We rent sports prostheses to clinics, training camps and clubs. Each foot passes through many wearers and gets hard use, so we need a carbon fibre prosthetic foot, without motor or electronics, for walking and running.

1. Suit wearers up to 80 kg: 900 N in walking, and ISO 10328 level P4 on heel and forefoot (2,065 N proof, 4,130 N upper ultimate, and the cyclic test).
2. Give at least 20 mm at the forefoot and 10 mm at the heel under 900 N, and spring back. It should feel firmer in running than in walking.
3. Follow a 5 mm stone under one side of the heel or ball without tipping the wearer.
4. Carry the standard male pyramid for a four-screw receiver: 12 mm high, 18 mm over the flats at the top, flats undercut 15°, on a dome of 25 mm radius.
5. Hold that pyramid upright in a shoe with a 10 mm heel, between a quarter and a third of the foot's length from the heel end.
6. Go into the foot shell of a 26 cm shoe: bare, at most 260 mm long and 75 mm wide. Stand no taller than 175 mm to the pyramid's top.
7. Weigh no more than 520 g without the shell.
8. Survive sweat, rain and grit with no lubrication and no routine adjustment.
9. Serve left and right legs with one stock item.
10. Let our bench staff replace one worn part with ordinary hand tools, without scrapping the rest.
11. We expect to take 1,500 a year. This is a premium product: performance and safety come before price, but we will compare offers.

The designer's answer:

## What the ground does to the foot

Lengths run from a point on the floor under the pyramid, with x towards the heel. The toe ends at x = -171 mm and the heel at x = 66 mm. I place 900 N at those ends. This is an upper bound, since the contact moves inward as the springs bend.

- Moment at the pyramid: 900 N × 0.171 m = 154 N m.
- Moment at the back of the ankle spring, 35 mm behind the pyramid: 900 × 0.206 = 185 N m.
- Laminate breaks without yielding, so the springs are sized for 4,130 N, not for proof.

## Bending instead of hinging

| Choice | Alternative | Why it loses |
|---|---|---|
| Ankle that bends as a C | Pin and rubber bumper | With a 40 mm lever the bumper takes 154 / 0.04 = 3.9 kN at each step; pin and bumper wear in grit |
| Two nested C-springs | One C, 8.1 mm thick at equal stress | About as stiff, but its rate can't rise by a second leaf coming into contact |
| Bolted heel plate | Heel laminated to the forefoot | A worn heel would scrap the main spring |
| Top bolts in line | Top bolts side by side | Two 11.2 mm holes leave 20.6 mm of a 43 mm leaf; one leaves 31.8 mm |

The C-springs meet only at their clamps, on 0.5 mm shims. Under load they close on each other, from about 450 N on the toe by estimate, and stiffen as the contact spreads. A film strip takes the rubbing.

A 2 mm slot splits each leaf along the middle, so that its halves bend separately over a stone. Every slot ends in a 4.5 mm hole against cracks. The outer leaf's slot stops 80 mm behind the forefoot screws, short of the back of the C.

## Thickness where the moment is

The outer leaf is 5 mm thick at the forefoot screws, about 3 mm at the ball, 7.6 mm at the back of the C and 10 mm in the adapter. The inner leaf is 4 mm throughout.

- **Back of the C:** stiffness goes with thickness cubed, so the outer leaf takes 7.6³ / (7.6³ + 4³) = 87% of 185 N m. The leaf is 52.6 mm wide there, so the stress is 6 × 161,000 / (52.6 × 7.6²) = 318 MPa. At the slot's end hole it is about 335 MPa.
- **Rear hole in the adapter:** 6 × 163,000 / (31.8 × 10²) = 307 MPa. Side-by-side bolts would give 475 MPa.
- **Heel plate:** it levers on the outer leaf 26 mm behind the screws. There, 900 N × 0.11 m on a section of 60 × 5.45 mm gives about 330 MPa. It thins towards the heel, which keeps the stress fairly even. At the screws it is 5.25 mm thick. With 5 mm I estimate 1,000 MPa at 4,130 N, too near the laminate's limit. The thicker plate is stiffer and lets the contact move inward less, for about 3% more moment: 1,000 / 1.05² × 1.03 = 934 MPa.

The laminate breaks at about 1,050 MPa. Scaled straight up to 4,130 N, these upper bounds would pass that. The leaves rely on the contact moving inward as they bend, which the strength test must confirm.

## Holding carbon without threads in it

**Top clamp.** Two M8 screws, 21 mm apart, draw both leaves against a sloping seat in the adapter. Each thread sits in an 11 mm spigot, so no thread bears on laminate. The rear spigot passes through a hole and takes the shear. The leaves' ends fork round the front one. A pressure plate spreads the clamp to behind the rear hole. At 20 N m each screw clamps with 20 / (0.2 × 0.008) = 12.5 kN.

**Forefoot clamp.** One M6 screw passes through each half of all three leaves into a sleeve nut, whose 9 mm sleeve lines them up and takes shear. At 8 N m it clamps with 8 / (0.2 × 0.006) = 6.7 kN. A heel strike pries it with 900 × 110 / 26 / 2 = 1.9 kN. Scaled to 4,130 N this bound is 8.7 kN, more than the clamp force; with the contact moved inward I estimate 4.8 kN, still to be tested.

**Pyramid.** Its neck is 13.4 mm across the flats. If the dome carried nothing, 154 N m would give 154,000 / (13.4³ / 6) = 384 MPa, against a yield of 830 MPa. At the proof load the same bound reaches 880 MPa, so there the pyramid relies on the dome's help and on the contact moving inward. The adapter leans back 3°, because heel and ball touch the floor 191 mm apart and 10 / 191 is 3°.

## Keeping metal off the floor

The nuts' lowest edge stands 1.1 mm over the floor when unloaded. Two rubber pads ahead of them have their tread at 0.5 mm and land first. A soft divider lines 15 mm of the heel slot, so that the plate's edges don't rub. It is split lengthwise and leaves the halves free.

## Pieces, materials and processes

| Piece | Material | Process and what it asks |
|---|---|---|
| Three leaves | Carbon and epoxy prepreg, mostly lengthwise plies | Laid up, press-cured for an hour at 150 °C, routed. Inner plies end where a leaf thins |
| Pyramid adapter | Ti-6Al-4V | Turned, milled, tapped. Pocket open below and behind for the cutter |
| Pressure plate | Ti-6Al-4V | Laser-cut from 3.42 mm sheet, heel ball-milled |
| Sleeve nuts | Ti-6Al-4V | Turned, tapped, two flats milled |
| Cone washers | Stainless steel 316 | Turned. 303 turns faster, but pits sooner in sweat than the screws |
| Shims | Phenolic laminate | Cut from sheet |
| Heel divider | TPU | Injection moulded; one shape serves both sides |
| Sole pads | Natural rubber | Pressed in a two-plate mould |
| Rub strip, label | PET film | Laser-cut; die-cut |

At 1,500 a year, the cure alone keeps each leaf's tool busy for 1,500 h, so one press tool per leaf can keep up if it runs more than one shift. Titanium doesn't corrode against wet carbon.

Bought parts are two M8 × 14 button-heads in A4-100 and two M6 × 20 countersunk screws in A4-80. There are no cables or hoses.

## Building and stripping it

1. Stick shims and rub strip on the outer leaf, then nest the inner leaf in it from the front.
2. Set the adapter over the top ends. Fit the pressure plate and M8 screws from below.
3. Lay the heel plate underneath and push the sleeve nuts up through the leaves.
4. Add cone washers and M6 screws, holding the nuts by their flats. Torque all four screws, with thread locker.
5. Slide the divider's halves along the slot and glue them. Glue on the pads and stick on the label.

Service needs 4 and 5 mm hex keys, a torque wrench and a 17 mm spanner. The heel plate comes off with the two M6 screws alone. A new heel plate needs new divider halves glued on, and a new outer leaf needs new shims, pads and strip.

## Check against the brief

| Need | Verdict |
|---|---|
| 1. 900 N; P4 static and cyclic | Cyclic: missed by estimate, beside the rear spigot. Static: missed until the C-springs are thicker, since their margin is only 1,050 / 980 = 1.07 by estimate. A single load of 900 N: met, with at most 335 MPa at the places worked above and, with the load at the toe's tip, about 6 × 900 × 44 / (61.6 × 2.8²) = 490 MPa where the leaf is thinnest at the ball, of 1,050 |
| 2. Travel of 20 and 10 mm; firmer in running | To be tested; estimated at 27 and 12 mm, and at about 23 and 11 mm with C-springs 5% thicker |
| 3. 5 mm stone | To be tested |
| 4. Pyramid | Met: 12 mm, 18 mm, 15°, 25 mm radius |
| 5. Stance | Met: 3° lean; 66 / 237 = 28% from the heel |
| 6. Size | Met: 237 × 66 mm, 157 mm tall; fit in the shell to be tried |
| 7. Mass | Estimated at 460 g before the C-springs grow thicker and the adapter longer; to be weighed |
| 8. Environment | No lubrication needed; wear and corrosion to be tested. No routine adjustment: not shown until the cyclic test proves that the screws keep their clamp force without retightening |
| 9. Left and right | Met: the load-bearing shape is symmetric |
| 10. Service | Partly met: hand tools free each leaf, but a new heel plate or outer leaf also needs small parts glued on; spares must come with these in place |
| 11. Volume and price | One press tool per leaf; not costed |

Weak spots, all still open:

- At 4,130 N the margins are small. Estimates are 980 MPa in the C-springs and 934 MPa in the heel plate, of 1,050, and 26 kN in the rear M8 screw, of 29. The pyramid's root may yield locally; how much load the dome takes off it has to be worked out before release. The C-springs must be thicker: 5% more brings them to 980 / 1.05² = 889 MPa at best, and cuts travel to about 23 and 11 mm. But stiffer leaves let the contact move inward less, which loads the rear M8 screw more, so their thickness has to be worked out together with the screws' spacing. Coupon tests must show whether the margins cover the laminate's scatter.
- Shear between the plies beside the rear spigot is estimated at 42 MPa at 1,300 N on the toe. The laminate bears about 35 MPa in fatigue without clamp pressure. The cyclic test must watch this place first. The M8 screws must stand further apart, which also relieves the rear one; the spacing has to be worked out, and the adapter grows longer and heavier.
- Pressed flat at proof load without its shell, the foot touches down on its nuts. Either the shell's sole must be shown to keep them clear, or the pads must be stiffer.

Neither the thicker C-springs nor the wider screw spacing is in the model that follows, and no foot goes to a wearer before they are made and P4 is passed.

design.py (build123d, millimetres) builds the pieces and their assembly, and ends with product, the parts list, where each made piece names the folder of its shop programs. Its other words: bodies: what moves as one, the first standing still; joins: how the copies of a body hold; loops: pins that close a linkage; order: each copy with the way it comes from, and how far; show: about six seconds of the product at work; limbs: a latch, tab or flap that bends as part of its piece; carries: the load of its use; yearly: how many are made in a year; spec: the ratings, loads, sizes and flows of such a product.

FILE: design.py
"""Carbon sports foot, about size 26: two nested C-springs, a split heel plate and a pyramid adapter.

x runs from toe to heel. The three leaves share one origin, on the floor under the pyramid.
"""
from collections import namedtuple
from math import asin, atan2, cos, degrees, radians, sin, sqrt, tan

from build123d import *


# ---- Leaves
# Each leaf is a panel of carbon and epoxy prepreg, laid up by hand, cured in a heated press tool, and then routed to its outline.
# This lay-up has 95 GPa in bending and breaks at about 1050 MPa. The leaves are sized for the upper ultimate load of ISO 10328 P4.
#   load on forefoot or heel, N     900    2065 proof    3098    4130 ultimate
#   C-springs, MPa                  280     570           810     980      with no help from the sole pads
#   1 mm from the spigot's hole     300     620           770     900
#   heel plate, MPa                 290     550           750     934
#   shear between its plies, MPa     21      37            49      58      behind the nuts; the laminate bears about 70
PREPREG = "carbon and epoxy prepreg, 200 g/m2: T700 unidirectional (125 GPa) under a skin of 3K plain weave"
PLY_T = 0.2                    # as cured
LAY_UP = ["weave"] + 3 * [0, 0, 0, 0, 45, -45, 0, 0, 90]      # from each face inward, in degrees from the leaf's length; the inner plies end where it thins
CURE_C, CURE_MINUTES, CURE_BAR = 150, 60, 10
LAMINATE = "bakelite"          # the shop's nearest grade, its press-cured thermoset; leaves that are worn are made of PREPREG
INNER_T = 4
OUTER_T = 5                    # at the forefoot clamp
OUTER_TOP_T = 10               # in the adapter, where the whole ankle moment passes the rear spigot's hole
HEEL_T = 5.25                  # at the forefoot clamp, with every ply whole under the nuts
HEEL_BEARING = 26              # the heel plate lies flat on the outer leaf this far behind the screws, and levers on it there
SHIM_T, SHIM_PLAY = 0.5, 0.5   # hard spacers between the C-springs at both clamps; their holes' play over the leaves'
SHIM_SHEET = "phenolic laminate"
EDGE_R = 0.3                   # sanded
SLOT_W = 2
STOP_HOLE_D = 4.5              # ends each slot, against cracks
INNER_SLOT = 93                # the slot's end, along the leaf behind the forefoot screws
OUTER_SLOT = 80                # short of the belly, where the leaf bends most
HEEL_SLOT = 5                  # ahead of the screws, where the heel plate is free of bending

# Each face of a leaf starts at the forefoot screws and is a chain of tangent pieces: a length, or (radius, turn in degrees).
INNER_RUNS = [10, (176, 20), (86, 15), (52, 56)]
OUTER_FACE_RUNS = [10, (340, 6), (97, 26)]          # then it closes on the inner leaf, and follows that at SHIM_T
OUTER_BACK_RUNS = [30, (155, 9), (102, 22), (70, 58)]
TOE_RUNS = [17, (150, -3), (90, 7), 6, (90, -15), (280, -8)]
SOLE_FLAT, SOLE_R, SOLE_TURN = 24, 260, 18
HEEL_TOP_RUNS = [HEEL_BEARING, (140, -13), (104, -22), (55, 24), 22]
HEEL_UNDER_RUNS = [16, (240, -8), (108, -24)]
HEEL_TIP_RUN = (340, 4)
HEEL_NOSE_RUNS = [10, (50, -13)]                    # its underside sweeps up, clear of the floor

# Outlines are rows of (x, half width), necks rows of (z, half width).
C_W, TOP_W = 55, 43            # both C-springs, in the curve and in the adapter
TOE_X, HEEL_X = -171, 66
OUTER_PLAN = [(-169.5, 8), (-163.5, 18), (-152, 25.5), (-139, 29.5), (-125, 32), (-105, 33), (-70, 32), (-40, 29.5), (-5, C_W / 2)]
HEEL_PLAN = [(65, 8), (61, 16.5), (54, 22), (42, 24.5), (20, 24.5), (0, 26), (-40, 30.5), (-72, 33)]
INNER_NECK = [(77, C_W / 2), (95, 25), (112, TOP_W / 2)]
OUTER_NECK = [(80, C_W / 2), (100, 25), (118, TOP_W / 2)]
INNER_NOSE, INNER_NOSE_R = 16, 9        # ahead of the forefoot screws
HEEL_NOSE, HEEL_NOSE_R = 19, 5
C_FRONT, C_REAR, C_TOP = -50, 45, 150   # the room that the C-springs' curve takes
NOSE_TRIM, TOP_TRIM = 2, 60             # how far the faces run on past the outline

# ---- Adapter, pressure plate and sleeve nuts lie on carbon in sweat and rain. They are annealed Ti-6Al-4V (grade 5), which yields
# at 830 MPa, needs no heat treatment and doesn't corrode against the laminate; each is passivated.
TITANIUM = "titanium grade 2"  # the shop's nearest grade; pieces that are worn are made of Ti-6Al-4V

# ---- Forefoot clamp: one screw through each half of all three leaves
CLAMP_X, CLAMP_SLOPE = -71, 11          # on the outer leaf's upper face
SCREW_GAP = 32
SCREW_D, SCREW_PITCH, SCREW_L = 6, 1, 20
SCREW_HEAD_D, SCREW_HEAD_H, SCREW_KEY, SCREW_SOCKET = 12, 3.3, 4, 2.5     # DIN 7991 M6
CONE_D, CONE_TOP_D, CONE_H, CONE_RIM = 17.5, 13.5, 4.2, 0.7
CONE_BORE, CONE_SINK_D = 6.4, 12.6      # countersink for DIN 7991 M6
SLEEVE_D, SLEEVE_L, SLEEVE_ROOT_R = 9, 13.75, 0.5  # the nut's sleeve lines up the leaves and takes their shear
SLEEVE_HOLE_D = 9.3
FLANGE_D, FLANGE_FLATS = 20, 17         # it lies on the heel plate's underside; the spanner's flats stand to the sides
FLANGE_T, FLANGE_RIM, FLANGE_CROWN_D = 2, 1.2, 11 # a low cone, which stays off the floor
SHIM_D = 22
LEAD_IN = 0.4

# ---- Top clamp: two bolts, one behind the other, draw both C-springs against a sloping seat
BOLT_AT = (-3.5, 117.7)                 # midway between the heads, on their bearing plane
SEAT_SLOPE = 15
BOLT_GAP = 21
BOLT_D, BOLT_PITCH, BOLT_L = 8, 1.25, 14
BOLT_HEAD_D, BOLT_HEAD_H, BOLT_CROWN_D, BOLT_RIM, BOLT_KEY, BOLT_SOCKET = 14, 4.4, 6.6, 0.8, 5, 3     # ISO 7380 M8, A4-100
SPIGOT_D, SPIGOT_H = 11, 13.7           # round each thread, through both leaves; they stop 0.8 short of the pressure plate
SPIGOT_HOLE_D = 11.2                    # the rear spigot takes the leaves' shear here, with 16 mm of laminate to each side
PRONG_R = 3.5                           # the front spigot runs into the adapter's nose, and the leaves' ends fork round it
PLATE_T, PLATE_W = 3.42, 42             # pressure plate of 10 gauge sheet, across the whole leaf
PLATE_NOSE_X = 2.8                      # centre of its round nose, behind the bolts' middle
PLATE_BACK, PLATE_EDGE_R = 22.5, 1.5    # its heel follows the inner leaf's curve to well behind the hole, and ends in a round
PLATE_HOLE_D = 8.5
TOP_END_X, TOP_END_R = 11.5, 40         # from here the leaves' ends narrow on this radius, and keep their pocket under the dome
TOP_SHIM_BACK, TOP_SHIM_INSET = 24, 0.3           # it backs the inner leaf over the whole plate
POCKET_PLAY, POCKET_ROOT_R = 0.2, 0.4
TAP_DEPTH, TAP_DRILL_D, DRILL_DEPTH = 13, 6.8, 15       # from the spigots' faces; the bolts enter 9.8
DRILL_POINT = 118                       # the core holes end in this cone

# ---- Adapter. Pyramid and dome mate with the standard four-screw pyramid receiver of modular leg prostheses.
ADAPTER_Z, ADAPTER_LEAN = 137, 3        # it stands upright in a shoe with a 10 mm heel
BODY_W, TOP_EDGE_R = 47.5, 1
BODY_H, BODY_BACK = 28, 30              # the room that the cheeks take
SKIRT_LAP = 1                           # how far the skirt reaches below the pressure plate
CHEEK = [(19.8, 3), (27.8, -14.5), (24, -24.3), (0, -23.3)]      # the back, from above the top face round to below the skirt
CHEEK_TIP_R, CHEEK_R, CHEEK_EDGE_R = 4, 8, 1.5
BEVEL_D, BEVEL_SLOPE = 58.5, 27         # a turned cone takes the two rear corners off the top
DOME_R, DOME_SUNK, DOME_H = 25, 14, 8
PYRAMID_H, PYRAMID_FLATS, PYRAMID_SLOPE = 12, 18, 15             # the flats, carried on to the top face
POST_D, POST_SLOPE, POST_R = 20.6, 8, 2                          # the turned post that leaves the corner lands
FLAT_ROOT_R = 3

# ---- Rubber and film
DIVIDER_AT, DIVIDER_L, DIVIDER_W = 75.5, 15, 39       # its middle, along the heel plate behind the forefoot screws
DIVIDER_H, DIVIDER_TOP_T = 12, 3
DIVIDER_GROOVE = 4.45                                  # a little under the heel plate's thickness, so that it grips
DIVIDER_GAP = 0.4                                     # between its two halves, which lets the heel's halves bend apart
PAD_AT, PAD_L, PAD_W, PAD_Y = 20.5, 24, 30, 17        # its back, along the sole ahead of the forefoot screws
PAD_FRONT_T, PAD_BACK_T, PAD_BACK_W = 1.2, 5, 26      # its tread lies level, 0.5 over the floor, and lands before the heel plate's nose can
STRIP_FROM, STRIP_TO, STRIP_W, STRIP_T = 108, 150, 45, 0.25     # rub strip on the outer leaf, where the C-springs close on each other
LABEL_FROM, LABEL_TO, LABEL_W, LABEL_Y, LABEL_T = 10, 89, 22, 15, 0.2

# ---- Where the leaves bend, (x, z), and how far under the wearer, in degrees. A leaf's spread bending is gathered at one root
TOE_ROOT, TOE_LIFT = (-89, 8), 10       # 14 mm at the tip; with the C-springs the forefoot gives 27 mm to 900 N at 20 degrees
HEEL_ROOT, HEEL_LIFT = (-28, 14), 8     # 13 mm at the tip; with the C-springs the heel gives 12 mm to 900 N and 19 mm to 2065 N at 14 degrees
ANKLE_ROOT, ANKLE_RANGE = (19, 57), [-6, 16]          # opened by heel strike; push-off closes it 8 degrees at 900 N and 16 in running, 9 mm down at the pyramid
WEARER_N = 900


# ---------------------------------------------------------------- side profiles
Run = namedtuple("Run", "start heading length radius")    # radius: 0 if straight, negative if it turns right


def way(angle):
    return Vector(cos(radians(angle)), sin(radians(angle)))


def length_of(runs):
    return sum(run.length for run in runs)


def along(runs, s):
    """The point and the heading at s along a face."""
    run, *rest = runs
    if rest and s > run.length:
        return along(rest, s - run.length)
    if not run.radius:
        return run.start + way(run.heading) * s, run.heading
    heading = run.heading + degrees(s / run.radius)
    return run.start + (way(run.heading + 90) - way(heading + 90)) * run.radius, heading


def end_of(runs):
    return along(runs, length_of(runs))


def course(point, heading, pieces):
    """A face, from its lengths and (radius, turn) pairs."""
    runs = []
    for piece in pieces:
        radius, turn = piece if isinstance(piece, tuple) else (0, 0)
        runs.append(Run(point, heading, radius * radians(abs(turn)) if radius else piece, radius if turn > 0 else -radius))
        point, heading = end_of(runs)
    return runs


def landed(runs, point, heading, last):
    """The face carried on by the arc that meets the line through point at that heading, and by a last piece."""
    start, turned = end_of(runs)
    radius = (point - start).dot(way(heading - 90)) / (1 - cos(radians(heading - turned)))
    return runs + course(start, turned, [(radius, heading - turned), last])


def merged(runs, face):
    """The face carried on by the arc that touches the first arc of another face, and then by that face."""
    (start, heading), arc = end_of(runs), face[0]
    off = start - arc.start - way(arc.heading + 90) * arc.radius
    radius = (arc.radius ** 2 - off.dot(off)) / (2 * (arc.radius + off.dot(way(heading + 90))))
    inward = off + way(heading + 90) * radius
    touch = degrees(atan2(inward.Y, inward.X)) - 90
    return runs + course(start, heading, [(radius, touch - heading)]) + between(face, arc.radius * radians(touch - arc.heading), length_of(face))


def beside(runs, gap):
    """The parallel face, gap to the left."""
    return [Run(r.start + way(r.heading + 90) * gap, r.heading, r.length * (1 - gap / r.radius) if r.radius else r.length,
                r.radius - gap if r.radius else 0) for r in runs]


def between(runs, first, last):
    """The stretch of a face from first to last along it."""
    stretch, s = [], 0
    for run in runs:
        a, b = max(first - s, 0), min(last - s, run.length)
        if b - a > 1e-6:
            stretch.append(Run(*along([run], a), b - a, run.radius))
        s += run.length
    return stretch


def backward(runs):
    return [Run(end_of([r])[0], end_of([r])[1] - 180, r.length, -r.radius) for r in reversed(runs)]


def seen_from(runs, point, heading):
    """The face in a frame that has its origin at point and its x along that heading."""
    return [Run((r.start - point).rotate(Axis.Z, -heading), r.heading - heading, r.length, r.radius) for r in runs]


def draw(runs):
    with BuildLine() as lines:
        for run in runs:
            start, middle, end = (along([run], run.length * k)[0] for k in (0, 0.5, 1))
            if run.radius:
                ThreePointArc(start, middle, end)
            else:
                Line(start, end)
    return lines.edges()


def side_view(upper, lower):
    """The sketch between two faces."""
    with BuildSketch(Plane.XZ) as sketch:
        with BuildLine():
            add(draw(upper + lower))
            Line(upper[0].start, lower[0].start)
            Line(end_of(upper)[0], end_of(lower)[0])
        make_face()
    return sketch.sketch


def plane_at(point, heading, y=0):
    """A plane that lies on a face, with its x along it."""
    c, s, _ = way(heading)
    return Plane((point.X, y, point.Y), x_dir=(c, 0, s), z_dir=(-s, 0, c))


def from_below(plane):
    return plane.location * Rot(180, 0, 0)


# The ball of the foot touches the floor.
CLAMP_Z = SOLE_R * (1 - cos(radians(CLAMP_SLOPE))) + SOLE_FLAT * sin(radians(CLAMP_SLOPE)) + OUTER_T * cos(radians(CLAMP_SLOPE))
STACK = PLATE_T + INNER_T + SHIM_T + OUTER_TOP_T


def in_clamp(height, back=0):
    return Vector(CLAMP_X, CLAMP_Z) + way(CLAMP_SLOPE + 90) * height + way(CLAMP_SLOPE) * back


def in_seat(height):
    return Vector(BOLT_AT) + way(90 - SEAT_SLOPE) * height


def behind(height, pieces):
    """A face from the forefoot screws towards the heel."""
    return course(in_clamp(height), CLAMP_SLOPE, pieces)


def ahead(height, pieces):
    """A face from the forefoot screws towards the toe."""
    return course(in_clamp(height), CLAMP_SLOPE + 180, pieces)


def c_face(height, pieces, seat_height):
    """A face of a C-spring, from the forefoot screws up into the adapter."""
    return landed(behind(height, pieces), in_seat(seat_height), 180 - SEAT_SLOPE, TOP_TRIM)


INNER_FACE = c_face(SHIM_T + INNER_T, INNER_RUNS, PLATE_T)
OUTER_FACE = merged(behind(0, OUTER_FACE_RUNS), beside(INNER_FACE[len(INNER_RUNS) - 1:], -INNER_T - SHIM_T))
SOLE = ahead(-OUTER_T, [SOLE_FLAT, (SOLE_R, -SOLE_TURN)])
TOE = ahead(0, TOE_RUNS)
HEEL_TOP = behind(-OUTER_T, HEEL_TOP_RUNS)
HEEL_UNDER = landed(behind(-OUTER_T - HEEL_T, HEEL_UNDER_RUNS), Vector(0, 0), 0, HEEL_TIP_RUN)

# Both faces of each leaf, from its front end
INNER_UPPER = backward(ahead(SHIM_T + INNER_T, [INNER_NOSE + NOSE_TRIM])) + INNER_FACE
INNER_LOWER = beside(INNER_UPPER, -INNER_T)
OUTER_UPPER = backward(TOE) + OUTER_FACE
OUTER_LOWER = backward(SOLE) + c_face(-OUTER_T, OUTER_BACK_RUNS, STACK)
HEEL_UPPER = backward(ahead(-OUTER_T, [HEEL_NOSE + NOSE_TRIM])) + HEEL_TOP
HEEL_LOWER = backward(ahead(-OUTER_T - HEEL_T, HEEL_NOSE_RUNS)) + HEEL_UNDER

# Each slot on its leaf's upper face, from the open end to the stop hole for the C-springs and the other way for the heel
INNER_SLOT_RUNS = between(INNER_UPPER, 0, INNER_NOSE + NOSE_TRIM + INNER_SLOT)
OUTER_SLOT_RUNS = between(OUTER_UPPER, 0, length_of(TOE) + OUTER_SLOT)
HEEL_SLOT_RUNS = between(HEEL_UPPER, HEEL_NOSE + NOSE_TRIM - HEEL_SLOT, length_of(HEEL_UPPER))

CLAMP = plane_at(in_clamp(0), CLAMP_SLOPE)
SEAT = plane_at(in_seat(0), -SEAT_SLOPE)
ADAPTER = plane_at(Vector(0, ADAPTER_Z), -ADAPTER_LEAN)
SCREWS = [(0, -SCREW_GAP / 2), (0, SCREW_GAP / 2)]
BOLTS = [(-BOLT_GAP / 2, 0), (BOLT_GAP / 2, 0)]
DIVIDER_SPOT = along(HEEL_TOP, DIVIDER_AT)
PAD_SPOT = along(SOLE, PAD_AT)[0], CLAMP_SLOPE
STRIP_SPOT = along(OUTER_FACE, STRIP_FROM)
LABEL_SPOT = along(INNER_FACE, LABEL_FROM)
NUT_SEAT = -OUTER_T - HEEL_T


# ---------------------------------------------------------------- leaves
def round_end(tip, rows):
    """Points of an outline, from one side round the tip to the other."""
    return [(x, -y) for x, y in reversed(rows)] + [(tip, 0)] + rows


def neck_view(rows):
    """The upper part of a C-spring from the front, where it narrows into the adapter."""
    with BuildSketch(Plane.YZ.offset(C_FRONT)) as sketch:
        with BuildLine():
            for side in (-1, 1):
                edge = Spline([(side * y, z) for z, y in rows], tangents=[(0, 1), (0, 1)])
                Polyline(edge @ 1, (side * TOP_W / 2, C_TOP), (0, C_TOP))
            Line((-C_W / 2, rows[0][0]), (C_W / 2, rows[0][0]))
        make_face()
    return sketch.sketch


def outer_plan():
    with BuildSketch() as sketch:
        with BuildLine():
            edge = Spline(round_end(TOE_X, OUTER_PLAN), tangents=[(-1, 0), (1, 0)], tangent_scalars=[1, 1])
            Polyline(edge @ 1, (C_REAR, C_W / 2), (C_REAR, -C_W / 2), edge @ 0)
        make_face()
    return sketch.sketch


def inner_plan():
    nose = in_clamp(SHIM_T + INNER_T / 2, -INNER_NOSE).X
    with BuildSketch() as sketch:
        with Locations((nose, 0)):
            Rectangle(C_REAR - nose, C_W, align=(Align.MIN, Align.CENTER))
        fillet(sketch.vertices().group_by(Axis.X)[0], INNER_NOSE_R)
    return sketch.sketch


def heel_plan():
    nose, half = in_clamp(-OUTER_T - HEEL_T / 2, -HEEL_NOSE).X, HEEL_PLAN[-1][1]
    with BuildSketch() as sketch:
        with BuildLine():
            edge = Spline(round_end(HEEL_X, HEEL_PLAN), tangents=[(1, 0), (-1, 0)], tangent_scalars=[1, 1])
            FilletPolyline(edge @ 1, (nose, half), (nose, -half), edge @ 0, radius=HEEL_NOSE_R)
        make_face()
    return sketch.sketch


def round_nose(width, back):
    """The outline of the pressure plate and of its pocket: round in front, and straight to back."""
    with BuildSketch() as sketch:
        with BuildLine():
            nose = CenterArc((PLATE_NOSE_X, 0), width / 2, 90, 180)
            Polyline(nose @ 1, (back, -width / 2), (back, width / 2), nose @ 0)
        make_face()
    return sketch.sketch


def fork_view(grown, back):
    """A C-spring's top end, forked round the front spigot, and grown all round."""
    half, notch, tip, radius = TOP_W / 2 + grown, SPIGOT_D / 2 + POCKET_PLAY - grown, PRONG_R + grown, TOP_END_R + grown
    centre = Vector(TOP_END_X, half - radius)
    turn = degrees(asin((notch + tip - centre.Y) / (radius - tip)))
    prong = centre + way(180 - turn) * (radius - tip)
    with BuildSketch() as sketch:
        with BuildLine():
            side = Polyline((back, 0), (back, half), (TOP_END_X, half))
            nose = RadiusArc(side @ 1, prong + way(180 - turn) * tip, -radius)
            end = RadiusArc(nose @ 1, (prong.X, notch), -tip)
            flank = Line(end @ 1, (-BOLT_GAP / 2, notch))
            RadiusArc(flank @ 1, (notch - BOLT_GAP / 2, 0), notch)
            mirror(about=Plane.XZ)
        make_face()
    return sketch.sketch


def top_end_view():
    """What lies beyond a C-spring's forked top end."""
    with BuildSketch(SEAT) as sketch:
        with Locations((TOP_END_X, 0)):
            Rectangle(TOP_TRIM, C_W, align=(Align.MAX, Align.CENTER))
        add(fork_view(0, BODY_BACK), mode=Mode.SUBTRACT)
    return sketch.sketch


def slot_view(runs):
    return side_view(beside(runs, 1), beside(runs, -OUTER_TOP_T - 1))


def long_edges(part):
    """The long edges of a leaf; a fillet runs on from them round both ends."""
    return [e for e in part.edges() if e.length > STACK and abs(e.tangent_at(0.5).Y) < 0.5]


def outer_blank():
    """The outer leaf as it is routed from its panel."""
    with BuildPart() as blank:
        extrude(outer_plan(), amount=OUTER_NECK[0][0], dir=(0, 0, 1))
        extrude(neck_view(OUTER_NECK), amount=C_REAR - C_FRONT, dir=(1, 0, 0))
        extrude(side_view(OUTER_UPPER, OUTER_LOWER), amount=C_W, both=True, mode=Mode.INTERSECT)
        extrude(top_end_view(), amount=2 * STACK, dir=SEAT.z_dir, mode=Mode.SUBTRACT)
        fillet(long_edges(blank.part), EDGE_R)
    return blank.part


def inner_blank():
    """The inner leaf as it is routed from its panel."""
    with BuildPart() as blank:
        extrude(inner_plan(), amount=INNER_NECK[0][0], dir=(0, 0, 1))
        extrude(neck_view(INNER_NECK), amount=C_REAR - C_FRONT, dir=(1, 0, 0))
        extrude(side_view(INNER_UPPER, INNER_LOWER), amount=C_W, both=True, mode=Mode.INTERSECT)
        extrude(top_end_view(), amount=2 * STACK, dir=SEAT.z_dir, mode=Mode.SUBTRACT)
        fillet(long_edges(blank.part), EDGE_R)
    return blank.part


def heel_blank():
    """The heel plate as it is routed from its panel."""
    with BuildPart() as blank:
        extrude(heel_plan(), amount=C_TOP, both=True)
        extrude(side_view(HEEL_UPPER, HEEL_LOWER), amount=C_W, both=True, mode=Mode.INTERSECT)
        fillet(long_edges(blank.part), EDGE_R)
    return blank.part


def make_outer_leaf():
    with BuildPart() as leaf:
        add(outer_blank())
        extrude(slot_view(OUTER_SLOT_RUNS), amount=SLOT_W / 2, both=True, mode=Mode.SUBTRACT)
        with Locations(plane_at(*end_of(OUTER_SLOT_RUNS))):
            Hole(STOP_HOLE_D / 2, STACK)
        with Locations(from_below(CLAMP.offset(-OUTER_T))), Locations(*SCREWS):
            CounterSinkHole(SLEEVE_HOLE_D / 2, SLEEVE_HOLE_D / 2 + LEAD_IN, STACK, 90)
        with Locations(SEAT.offset(STACK)), Locations(BOLTS[1]):
            CounterSinkHole(SPIGOT_HOLE_D / 2, SPIGOT_HOLE_D / 2 + LEAD_IN, STACK, 90)
    return leaf.part


def make_inner_leaf():
    with BuildPart() as leaf:
        add(inner_blank())
        extrude(slot_view(INNER_SLOT_RUNS), amount=SLOT_W / 2, both=True, mode=Mode.SUBTRACT)
        with Locations(plane_at(*end_of(INNER_SLOT_RUNS))):
            Hole(STOP_HOLE_D / 2, STACK)
        with Locations(from_below(CLAMP.offset(SHIM_T))), Locations(*SCREWS):
            CounterSinkHole(SLEEVE_HOLE_D / 2, SLEEVE_HOLE_D / 2 + LEAD_IN, STACK, 90)
        with Locations(SEAT.offset(PLATE_T + INNER_T)), Locations(BOLTS[1]):
            CounterSinkHole(SPIGOT_HOLE_D / 2, SPIGOT_HOLE_D / 2 + LEAD_IN, STACK, 90)
    return leaf.part


def make_heel_plate():
    with BuildPart() as plate:
        add(heel_blank())
        extrude(slot_view(HEEL_SLOT_RUNS), amount=SLOT_W / 2, both=True, mode=Mode.SUBTRACT)
        with Locations(plane_at(*along(HEEL_SLOT_RUNS, 0))):
            Hole(STOP_HOLE_D / 2, STACK)
        with Locations(from_below(CLAMP.offset(NUT_SEAT))), Locations(*SCREWS):
            CounterSinkHole(SLEEVE_HOLE_D / 2, SLEEVE_HOLE_D / 2 + LEAD_IN, STACK, 90)
    return plate.part


# ---------------------------------------------------------------- adapter, with its origin under the dome
POCKET_FLOOR = Plane(ADAPTER.location.inverse() * SEAT.offset(STACK).location)
POCKET_R = TOP_W / 2 + POCKET_PLAY
POCKET_H = STACK + SKIRT_LAP
SKIRT, SPIGOT_FACE = POCKET_FLOOR.offset(-POCKET_H), POCKET_FLOOR.offset(-SPIGOT_H)
DRILL_TIP = TAP_DRILL_D / 2 / tan(radians(DRILL_POINT / 2))
DOME_BASE = sqrt(DOME_R ** 2 - DOME_SUNK ** 2)
DOME_TOP = sqrt(DOME_R ** 2 - (DOME_SUNK + DOME_H) ** 2)
PYRAMID_TOP = DOME_H + PYRAMID_H
POST_ROOT = POST_D / 2 - PYRAMID_H * tan(radians(POST_SLOPE))
FLAT_ROOT = PYRAMID_FLATS / 2 - PYRAMID_H * tan(radians(PYRAMID_SLOPE))


def make_pyramid_adapter():
    with BuildPart() as cheeks:
        with BuildSketch(Plane.XZ) as side:
            Polygon((-BODY_W, CHEEK[-1][1]), *reversed(CHEEK), (-BODY_W, CHEEK[0][1]), align=None)
            fillet(side.vertices().sort_by_distance(CHEEK[1])[0], CHEEK_TIP_R)
            fillet(side.vertices().sort_by_distance(CHEEK[2])[0], CHEEK_R)
        extrude(amount=BODY_W / 2, both=True)
        fillet([e for e in cheeks.edges() if abs(e.center().Y) > BODY_W / 4 and e.center().X > 0], CHEEK_EDGE_R)
    with BuildPart() as room:
        with BuildSketch():
            add(fork_view(POCKET_PLAY, BODY_W))
            with Locations(BOLTS[1]):
                Circle(SPIGOT_D / 2, mode=Mode.SUBTRACT)
        extrude(amount=SPIGOT_H)
        fillet(room.edges().group_by(Axis.Z)[-1], POCKET_ROOT_R)
    with BuildPart() as adapter:
        # body: a round nose, flat cheeks and a sloping skirt
        with BuildSketch():
            Circle(BODY_W / 2)
            Rectangle(BODY_BACK, BODY_W, align=(Align.MIN, Align.CENTER))
        extrude(amount=-BODY_H)
        fillet(adapter.edges().group_by(Axis.Z)[-1].sort_by(Axis.X)[:-1], TOP_EDGE_R)
        add(cheeks.part, mode=Mode.INTERSECT)
        with Locations((0, 0, -BODY_H)):
            Cone(BEVEL_D / 2 + BODY_H * tan(radians(BEVEL_SLOPE)), BEVEL_D / 2, BODY_H, rotation=(0, 0, 180),
                 align=(Align.CENTER, Align.CENTER, Align.MIN), mode=Mode.INTERSECT)
        split(bisect_by=SKIRT)
        # dome and post
        with BuildSketch(Plane.XZ):
            with BuildLine():
                FilletPolyline((DOME_TOP, DOME_H), (POST_ROOT, DOME_H), (POST_D / 2, PYRAMID_TOP), (0, PYRAMID_TOP), radius=POST_R)
                Polyline((0, PYRAMID_TOP), (0, 0), (DOME_BASE, 0))
                RadiusArc((DOME_BASE, 0), (DOME_TOP, DOME_H), -DOME_R)
            make_face()
        revolve(axis=Axis.Z)
        # four undercut flats for the receiver's set screws
        for angle in range(0, 360, 90):
            with BuildSketch(Plane.XZ.rotated((0, 0, angle))):
                with BuildLine():
                    flat = FilletPolyline((PYRAMID_FLATS / 2, PYRAMID_TOP), (FLAT_ROOT, DOME_H), (DOME_R, DOME_H), radius=FLAT_ROOT_R)
                    Polyline(flat @ 1, (DOME_R, PYRAMID_TOP), flat @ 0)
                make_face()
            extrude(amount=POST_D, both=True, mode=Mode.SUBTRACT)
        # pocket for the pressure plate and the leaves' ends, open to the rear, with the two spigots standing in it
        with BuildSketch(SPIGOT_FACE):
            add(round_nose(2 * POCKET_R, BODY_W))
        extrude(amount=-BODY_H, mode=Mode.SUBTRACT)
        add(SPIGOT_FACE.location * room.part, mode=Mode.SUBTRACT)
        chamfer([e for e in adapter.edges() if is_mouth(e)], LEAD_IN)
        # two blind M8 threads, which end 4 mm and more under the dome's skin
        with Locations(from_below(SPIGOT_FACE)), Locations(*BOLTS):
            CounterSinkHole(BOLT_D / 2, BOLT_D / 2 + LEAD_IN, TAP_DEPTH, 90)
            Hole(TAP_DRILL_D / 2, DRILL_DEPTH)
        with Locations(SPIGOT_FACE.offset(DRILL_DEPTH)), Locations(*BOLTS):
            Cone(TAP_DRILL_D / 2, 0, DRILL_TIP, align=(Align.CENTER, Align.CENTER, Align.MIN), mode=Mode.SUBTRACT)
    return adapter.part


def is_mouth(edge):
    """Whether an edge leads the leaves in: between the skirt and the pocket's wall, or round the rear spigot's face."""
    x, y, z = SKIRT.to_local_coords(edge @ 0.5)
    on_spigot = Vector(x, y) - Vector(BOLTS[1])
    return min(abs(z) + abs(Vector(min(x - PLATE_NOSE_X, 0), y).length - POCKET_R), abs(z - POCKET_H + SPIGOT_H) + abs(on_spigot.length - SPIGOT_D / 2)) < 0.001


# ---------------------------------------------------------------- clamp parts
def under_seat(face, height, first, last):
    """The top end of a C-spring's face, seen from the seat at that height; first and last count along it, rearwards from the bolts' middle."""
    end = seen_from(backward(face), in_seat(height), -SEAT_SLOPE)
    return between(end, first - end[0].start.X, last - end[0].start.X)


PLATE_TOP = under_seat(INNER_FACE, 0, -PLATE_W / 2, PLATE_BACK + NOSE_TRIM)
TOP_SHIM_UNDER = under_seat(INNER_LOWER, PLATE_T + INNER_T, -PLATE_W / 2, TOP_SHIM_BACK)


def plate_side():
    """The pressure plate from the side: flat under the bolts, and curved with the inner leaf behind them."""
    front = PLATE_TOP[0].start.X
    with BuildSketch(Plane.XZ) as sketch:
        add(Plane.XZ.to_local_coords(side_view(PLATE_TOP, beside(PLATE_TOP, -2 * PLATE_T))))
        with Locations((front, 0)):
            Rectangle(PLATE_BACK - front, 2 * PLATE_T, align=Align.MIN, mode=Mode.INTERSECT)
        fillet(sketch.vertices().group_by(Axis.X)[-1].sort_by(Axis.Y)[-1], PLATE_EDGE_R)
    return sketch.sketch


def make_pressure_plate():
    with BuildPart() as plate:
        with BuildSketch():
            add(round_nose(PLATE_W, BODY_BACK))
            with Locations(*BOLTS):
                Circle(PLATE_HOLE_D / 2, mode=Mode.SUBTRACT)
        extrude(amount=2 * PLATE_T)
        extrude(plate_side(), amount=PLATE_W, both=True, mode=Mode.INTERSECT)
    return plate.part


def make_top_shim():
    """Thin sheet, as it lies between the C-springs."""
    with BuildPart() as shim:
        with BuildSketch():
            add(fork_view(-TOP_SHIM_INSET, BODY_BACK))
            with Locations(BOLTS[1]):
                Circle((SPIGOT_HOLE_D + SHIM_PLAY) / 2, mode=Mode.SUBTRACT)
        extrude(amount=INNER_T, both=True)
        extrude(side_view(beside(TOP_SHIM_UNDER, SHIM_T), TOP_SHIM_UNDER), amount=TOP_W, both=True, mode=Mode.INTERSECT)
    return shim.part


def make_clamp_shim():
    with BuildPart() as shim:
        with BuildSketch():
            Circle(SHIM_D / 2)
            Circle((SLEEVE_HOLE_D + SHIM_PLAY) / 2, mode=Mode.SUBTRACT)
        extrude(amount=SHIM_T)
    return shim.part


def make_cone_washer():
    with BuildPart() as washer:
        with BuildSketch(Plane.XZ):
            Polygon((0, 0), (CONE_D / 2, 0), (CONE_D / 2, CONE_RIM), (CONE_TOP_D / 2, CONE_H), (0, CONE_H), align=None)
        revolve(axis=Axis.Z)
        with Locations((0, 0, CONE_H)):
            CounterSinkHole(CONE_BORE / 2, CONE_SINK_D / 2, CONE_H, 90)
    return washer.part


def make_sleeve_nut():
    with BuildPart() as nut:
        with BuildSketch(Plane.XZ) as section:
            Polygon((0, -FLANGE_T), (FLANGE_CROWN_D / 2, -FLANGE_T), (FLANGE_D / 2, -FLANGE_RIM), (FLANGE_D / 2, 0),
                    (SLEEVE_D / 2, 0), (SLEEVE_D / 2, SLEEVE_L), (0, SLEEVE_L), align=None)
            fillet(section.vertices().sort_by_distance((SLEEVE_D / 2, 0))[0], SLEEVE_ROOT_R)
        revolve(axis=Axis.Z)
        chamfer(nut.edges().sort_by(Axis.Z)[-1], LEAD_IN)
        Box(2 * FLANGE_D, FLANGE_FLATS, 2 * SLEEVE_L, mode=Mode.INTERSECT)
        with Locations((0, 0, SLEEVE_L), from_below(Plane.XY.offset(-FLANGE_T))):
            CounterSinkHole(SCREW_D / 2, SCREW_D / 2 + LEAD_IN, SLEEVE_L, 90)
    return nut.part


def make_forefoot_screw():
    rim = SCREW_HEAD_H - (SCREW_HEAD_D - SCREW_D) / 2
    with BuildPart() as screw:
        with BuildSketch(Plane.XZ):
            Polygon((0, 0), (0, -SCREW_L), (SCREW_D / 2, -SCREW_L), (SCREW_D / 2, -SCREW_HEAD_H), (SCREW_HEAD_D / 2, -rim), (SCREW_HEAD_D / 2, 0), align=None)
        revolve(axis=Axis.Z)
        chamfer(screw.edges().sort_by(Axis.Z)[0], LEAD_IN)
        with BuildSketch():
            RegularPolygon(SCREW_KEY / 2, 6, major_radius=False)
        extrude(amount=-SCREW_SOCKET, mode=Mode.SUBTRACT)
    return screw.part


def make_adapter_bolt():
    with BuildPart() as bolt:
        with BuildSketch(Plane.XZ):
            with BuildLine():
                shank = Polyline((BOLT_CROWN_D / 2, BOLT_HEAD_H), (0, BOLT_HEAD_H), (0, -BOLT_L), (BOLT_D / 2, -BOLT_L), (BOLT_D / 2, 0),
                                 (BOLT_HEAD_D / 2, 0), (BOLT_HEAD_D / 2, BOLT_RIM))
                RadiusArc(shank @ 1, shank @ 0, -BOLT_HEAD_D / 2)
            make_face()
        revolve(axis=Axis.Z)
        chamfer(bolt.edges().sort_by(Axis.Z)[0], LEAD_IN)
        with BuildSketch(Plane.XY.offset(BOLT_HEAD_H)):
            RegularPolygon(BOLT_KEY / 2, 6, major_radius=False)
        extrude(amount=-BOLT_SOCKET, mode=Mode.SUBTRACT)
    return bolt.part


# ---------------------------------------------------------------- rubber and film
def make_heel_divider():
    """One half of the divider: its web lines the heel's slot, and its flanges hug one half of the plate."""
    top = seen_from(between(HEEL_TOP, DIVIDER_AT - DIVIDER_L * 0.6, DIVIDER_AT + DIVIDER_L * 0.6), *DIVIDER_SPOT)
    with BuildPart() as divider:
        with Locations((0, DIVIDER_GAP / 2, DIVIDER_TOP_T)):
            Box(DIVIDER_L, (DIVIDER_W - DIVIDER_GAP) / 2, DIVIDER_H, align=(Align.CENTER, Align.MIN, Align.MAX))
        extrude(Pos(0, SLOT_W / 2) * side_view(top, beside(top, -DIVIDER_GROOVE)), amount=DIVIDER_W, dir=(0, 1, 0), mode=Mode.SUBTRACT)
    return divider.part


PAD_TOP = seen_from(between(SOLE, PAD_AT, PAD_AT + PAD_L), *PAD_SPOT)


def make_sole_pad():
    """A wedge under the ball, which keeps the heel plate's nose and the sleeve nuts off the ground."""
    back = Vector(0, -PAD_BACK_T)
    under = end_of(PAD_TOP)[0] - Vector(0, PAD_FRONT_T) - back
    with BuildPart() as pad:
        extrude(side_view(PAD_TOP, course(back, degrees(atan2(under.Y, under.X)), [under.length])), amount=PAD_W / 2, both=True)
        with BuildSketch():
            Trapezoid(PAD_W, PAD_L, degrees(atan2(PAD_L, (PAD_W - PAD_BACK_W) / 2)), rotation=-90, align=(Align.CENTER, Align.MAX))
        extrude(amount=2 * PAD_BACK_T, both=True, mode=Mode.INTERSECT)
    return pad.part


LABEL_UNDER = seen_from(between(INNER_FACE, LABEL_FROM, LABEL_TO), *LABEL_SPOT)


def make_label():
    """Plain film, as it lies on the inner leaf."""
    with BuildPart() as label:
        extrude(side_view(beside(LABEL_UNDER, LABEL_T), LABEL_UNDER), amount=LABEL_W / 2, both=True)
    return label.part


STRIP_UNDER = seen_from(between(OUTER_FACE, STRIP_FROM, STRIP_TO), *STRIP_SPOT)


def make_rub_strip():
    """Slippery film, as it lies on the outer leaf. The inner leaf closes the gap and slides on it from about 450 N on the toe."""
    with BuildPart() as strip:
        extrude(side_view(beside(STRIP_UNDER, STRIP_T), STRIP_UNDER), amount=STRIP_W / 2, both=True)
    return strip.part


def at_screws(height):
    return [CLAMP.location * Pos(x, y, height) for x, y in SCREWS]

if __name__ == "__main__":
    bolt, shim, cone, screw = make_adapter_bolt(), make_clamp_shim(), make_cone_washer(), make_forefoot_screw()
    nut, divider, pad = make_sleeve_nut(), make_heel_divider(), make_sole_pad()
    assembly = Compound(children=[
        Location() * make_outer_leaf(),  # Outer leaf-1
        Location() * make_inner_leaf(),  # Inner leaf-1
        Location() * make_heel_plate(),  # Heel plate-1
        ADAPTER.location * make_pyramid_adapter(),  # Pyramid adapter-1
        SEAT.location * make_pressure_plate(),  # Pressure plate-1
        SEAT.offset(PLATE_T + INNER_T).location * make_top_shim(),  # Top shim-1
        *[from_below(SEAT) * Pos(x, y) * bolt for x, y in BOLTS],  # Adapter bolt
        *[place * shim for place in at_screws(0)],  # Clamp shim
        *[place * cone for place in at_screws(SHIM_T + INNER_T)],  # Cone washer
        *[place * screw for place in at_screws(SHIM_T + INNER_T + CONE_H)],  # Forefoot screw
        *[place * nut for place in at_screws(NUT_SEAT)],  # Sleeve nut
        *[plane_at(*DIVIDER_SPOT).location * Rot(0, 0, turn) * divider for turn in (180, 0)],  # Heel divider
        *[plane_at(*PAD_SPOT, y).location * pad for y in (-PAD_Y, PAD_Y)],  # Sole pad
        plane_at(*STRIP_SPOT).location * make_rub_strip(),  # Rub strip-1
        plane_at(*LABEL_SPOT, LABEL_Y).location * make_label(),  # Label-1
    ])


def limb(name, leaf, root, xs, ys, zs, up, limits, carried=()):
    """A part of a leaf that bends about y; up is the sense of its positive turn."""
    return {"name": name, "of": leaf, "box": [list(corner) for corner in zip(xs, ys, zs)], "at": [root[0], 0, root[1]], "axis": [0, up, 0],
            "range": limits, "with": list(carried)}


def stance(seconds, heel=(0, 0), ankle=0, toe=(0, 0)):
    return {"move": {"near heel": heel[0], "far heel": heel[1], "ankle": ankle, "near toe": toe[0], "far toe": toe[1]}, "seconds": seconds}


NEAR, FAR, BOTH, LOW = (-C_W, 0), (0, C_W), (-C_W, C_W), (-NOSE_TRIM, 2 * STACK)
TOE_SPAN, HEEL_SPAN = (TOE_X - NOSE_TRIM, TOE_ROOT[0]), (HEEL_ROOT[0], HEEL_X + NOSE_TRIM)
C_SPAN, C_HEIGHT = (C_FRONT, C_REAR), (ANKLE_ROOT[1], C_TOP)
TO_HEEL_TIP = [plane_at(*along(HEEL_TOP, DIVIDER_AT + k * DIVIDER_L)).origin for k in range(6)]
CARBON = "#1b1d24 plastic"
MIRROR = "chrome"

product = {
    "name": "Carbon sports foot with nested C-springs",
    "yearly": 1500,
    "pieces": {
        "Outer leaf": {"folder": "outer_leaf", "material": LAMINATE, "finish": CARBON},
        "Inner leaf": {"folder": "inner_leaf", "material": LAMINATE, "finish": CARBON},
        "Heel plate": {"folder": "heel_plate", "material": LAMINATE, "finish": CARBON},
        "Pyramid adapter": {"folder": "pyramid_adapter", "material": TITANIUM, "finish": MIRROR, "threads": [
            {"male": False, "d": BOLT_D, "pitch": BOLT_PITCH, "from": SPIGOT_FACE.from_local_coords((x, y, 0)),
             "to": SPIGOT_FACE.from_local_coords((x, y, TAP_DEPTH))} for x, y in BOLTS]},
        "Pressure plate": {"folder": "pressure_plate", "material": TITANIUM, "finish": "titanium"},
        "Top shim": {"folder": "top_shim", "material": SHIM_SHEET, "finish": "black plastic"},
        "Clamp shim": {"folder": "clamp_shim", "material": SHIM_SHEET, "finish": "black plastic"},
        "Cone washer": {"folder": "cone_washer", "material": "stainless steel 316", "finish": "stainless steel"},
        "Sleeve nut": {"folder": "sleeve_nut", "material": TITANIUM, "finish": "titanium", "threads": [
            {"male": False, "d": SCREW_D, "pitch": SCREW_PITCH, "from": [0, 0, SLEEVE_L], "to": [0, 0, -FLANGE_T]}]},
        "Heel divider": {"folder": "heel_divider", "material": "TPU", "finish": "#17181c rubber"},
        "Sole pad": {"folder": "sole_pad", "material": "rubber NR", "finish": "#17181c rubber"},
        "Rub strip": {"folder": "rub_strip", "material": "PET", "finish": "black plastic"},
        "Label": {"folder": "label", "material": "PET", "finish": "white plastic"},
        "Adapter bolt": {"bought": f"ISO7380 M{BOLT_D}x{BOLT_L}, A4-100", "material": "stainless steel 316", "finish": "stainless steel"},
        "Forefoot screw": {"bought": f"countersunk socket screw DIN 7991 M{SCREW_D} x {SCREW_L}, A4-80", "material": "stainless steel 316",
                           "finish": "stainless steel", "threads": [
            {"male": True, "d": SCREW_D, "pitch": SCREW_PITCH, "from": [0, 0, -SCREW_HEAD_H], "to": [0, 0, -SCREW_L]}]},
    },
    "bodies": {"midfoot": []},
    # Shims, pads and the divider's halves are glued on, and the label and the rub strip stick by themselves.
    # All four screws are set with thread locker. The M6 at 8 N m clamp with 6.7 kN; the heel pries each with 1.7 kN at 900 N, 3 at the proof load
    # and 4.8 at the ultimate load. The M8 at 20 N m clamp with 12.5 kN; the rear one then carries 20 kN at the toe's proof load and 26 at
    # the ultimate load, of the 29 that it bears
    "joins": [[copy, "Outer leaf-1", "glue"] for copy in ("Top shim-1", "Clamp shim-1", "Clamp shim-2", "Sole pad-1", "Sole pad-2", "Rub strip-1")]
             + [[copy, "Heel plate-1", "glue"] for copy in ("Heel divider-1", "Heel divider-2")] + [["Label-1", "Inner leaf-1", "glue"]],
    # The foot is passive: the wearer's weight bends the leaves and they spring back. It has no drives, cables or boards.
    "limbs": [
        limb("ankle", "Outer leaf-1", ANKLE_ROOT, C_SPAN, BOTH, C_HEIGHT, -1, ANKLE_RANGE,
             ["Pyramid adapter-1", "Pressure plate-1", "Top shim-1", "Adapter bolt-1", "Adapter bolt-2", "Rub strip-1"]),
        limb("inner spring", "Inner leaf-1", ANKLE_ROOT, C_SPAN, BOTH, C_HEIGHT, -1, ANKLE_RANGE),
        limb("near toe", "Outer leaf-1", TOE_ROOT, TOE_SPAN, NEAR, LOW, 1, [0, TOE_LIFT], ["Sole pad-1"]),
        limb("far toe", "Outer leaf-1", TOE_ROOT, TOE_SPAN, FAR, LOW, 1, [0, TOE_LIFT], ["Sole pad-2"]),
        limb("near heel", "Heel plate-1", HEEL_ROOT, HEEL_SPAN, NEAR, LOW, -1, [0, HEEL_LIFT], ["Heel divider-1"]),
        limb("far heel", "Heel plate-1", HEEL_ROOT, HEEL_SPAN, FAR, LOW, -1, [0, HEEL_LIFT], ["Heel divider-2"]),
    ],
    "loops": [{"between": ["ankle", "inner spring"], "at": SEAT.offset(PLATE_T + INNER_T).origin, "axis": [0, 1, 0]}],
    "order": [
        {"put": ["Outer leaf-1"]},
        {"put": ["Clamp shim-1", "Clamp shim-2"], "from": CLAMP.z_dir, "travel": 10},
        {"put": ["Top shim-1"], "from": -SEAT.z_dir, "travel": 10},
        {"put": ["Rub strip-1"], "from": plane_at(*along(OUTER_FACE, (STRIP_FROM + STRIP_TO) / 2)).z_dir, "travel": 10},
        {"put": ["Inner leaf-1"], "from": [-1, 0, 0], "travel": 80},
        {"put": ["Pyramid adapter-1"], "from": SEAT.z_dir, "travel": 25},
        {"put": ["Pressure plate-1"], "from": -SEAT.z_dir, "travel": 10},
        {"put": ["Adapter bolt-1", "Adapter bolt-2"], "from": -SEAT.z_dir, "travel": 25},
        {"put": ["Heel plate-1"], "from": -CLAMP.z_dir, "travel": 20},
        {"put": ["Sleeve nut-1", "Sleeve nut-2"], "from": -CLAMP.z_dir, "travel": 20},
        {"put": ["Cone washer-1", "Cone washer-2"], "from": CLAMP.z_dir, "travel": 10},
        {"put": ["Forefoot screw-1", "Forefoot screw-2"], "from": CLAMP.z_dir, "travel": 25},
        {"put": ["Heel divider-1", "Heel divider-2"], "path": [b - a for a, b in zip(TO_HEEL_TIP, TO_HEEL_TIP[1:])]},      # along the slot
        {"put": ["Sole pad-1", "Sole pad-2"], "from": -CLAMP.z_dir, "travel": 10},
        {"put": ["Label-1"], "from": plane_at(*along(INNER_FACE, LABEL_TO / 2)).z_dir, "travel": 10},
    ],
    "show": [
        stance(0.8, heel=(HEEL_LIFT, HEEL_LIFT), ankle=ANKLE_RANGE[0]),             # heel strike
        stance(0.8, heel=(2, 2), ankle=6, toe=(2, 2)),                              # midstance
        stance(1.0, ankle=ANKLE_RANGE[1], toe=(TOE_LIFT, TOE_LIFT)),                # push-off
        stance(0.6),                                                                # swing
        stance(1.0, heel=(6, 0), ankle=7, toe=(8, 0)),                              # the near edge on a step
        stance(1.0, heel=(0, 6), ankle=7, toe=(0, 8)),                              # the far edge on a step
        stance(0.8),
    ],
    # The walking load, for leaves of PREPREG. Leaves, adapter and screws are sized for 2065 N (proof) and 4130 N (ultimate) on heel and on toe.
    "carries": [{"on": ["Pyramid adapter-1"], "newtons": WEARER_N}],
    "spec": {"grams": 460, "size": [HEEL_X - TOE_X, 2 * HEEL_PLAN[-1][1], ADAPTER_Z + PYRAMID_TOP]},
}
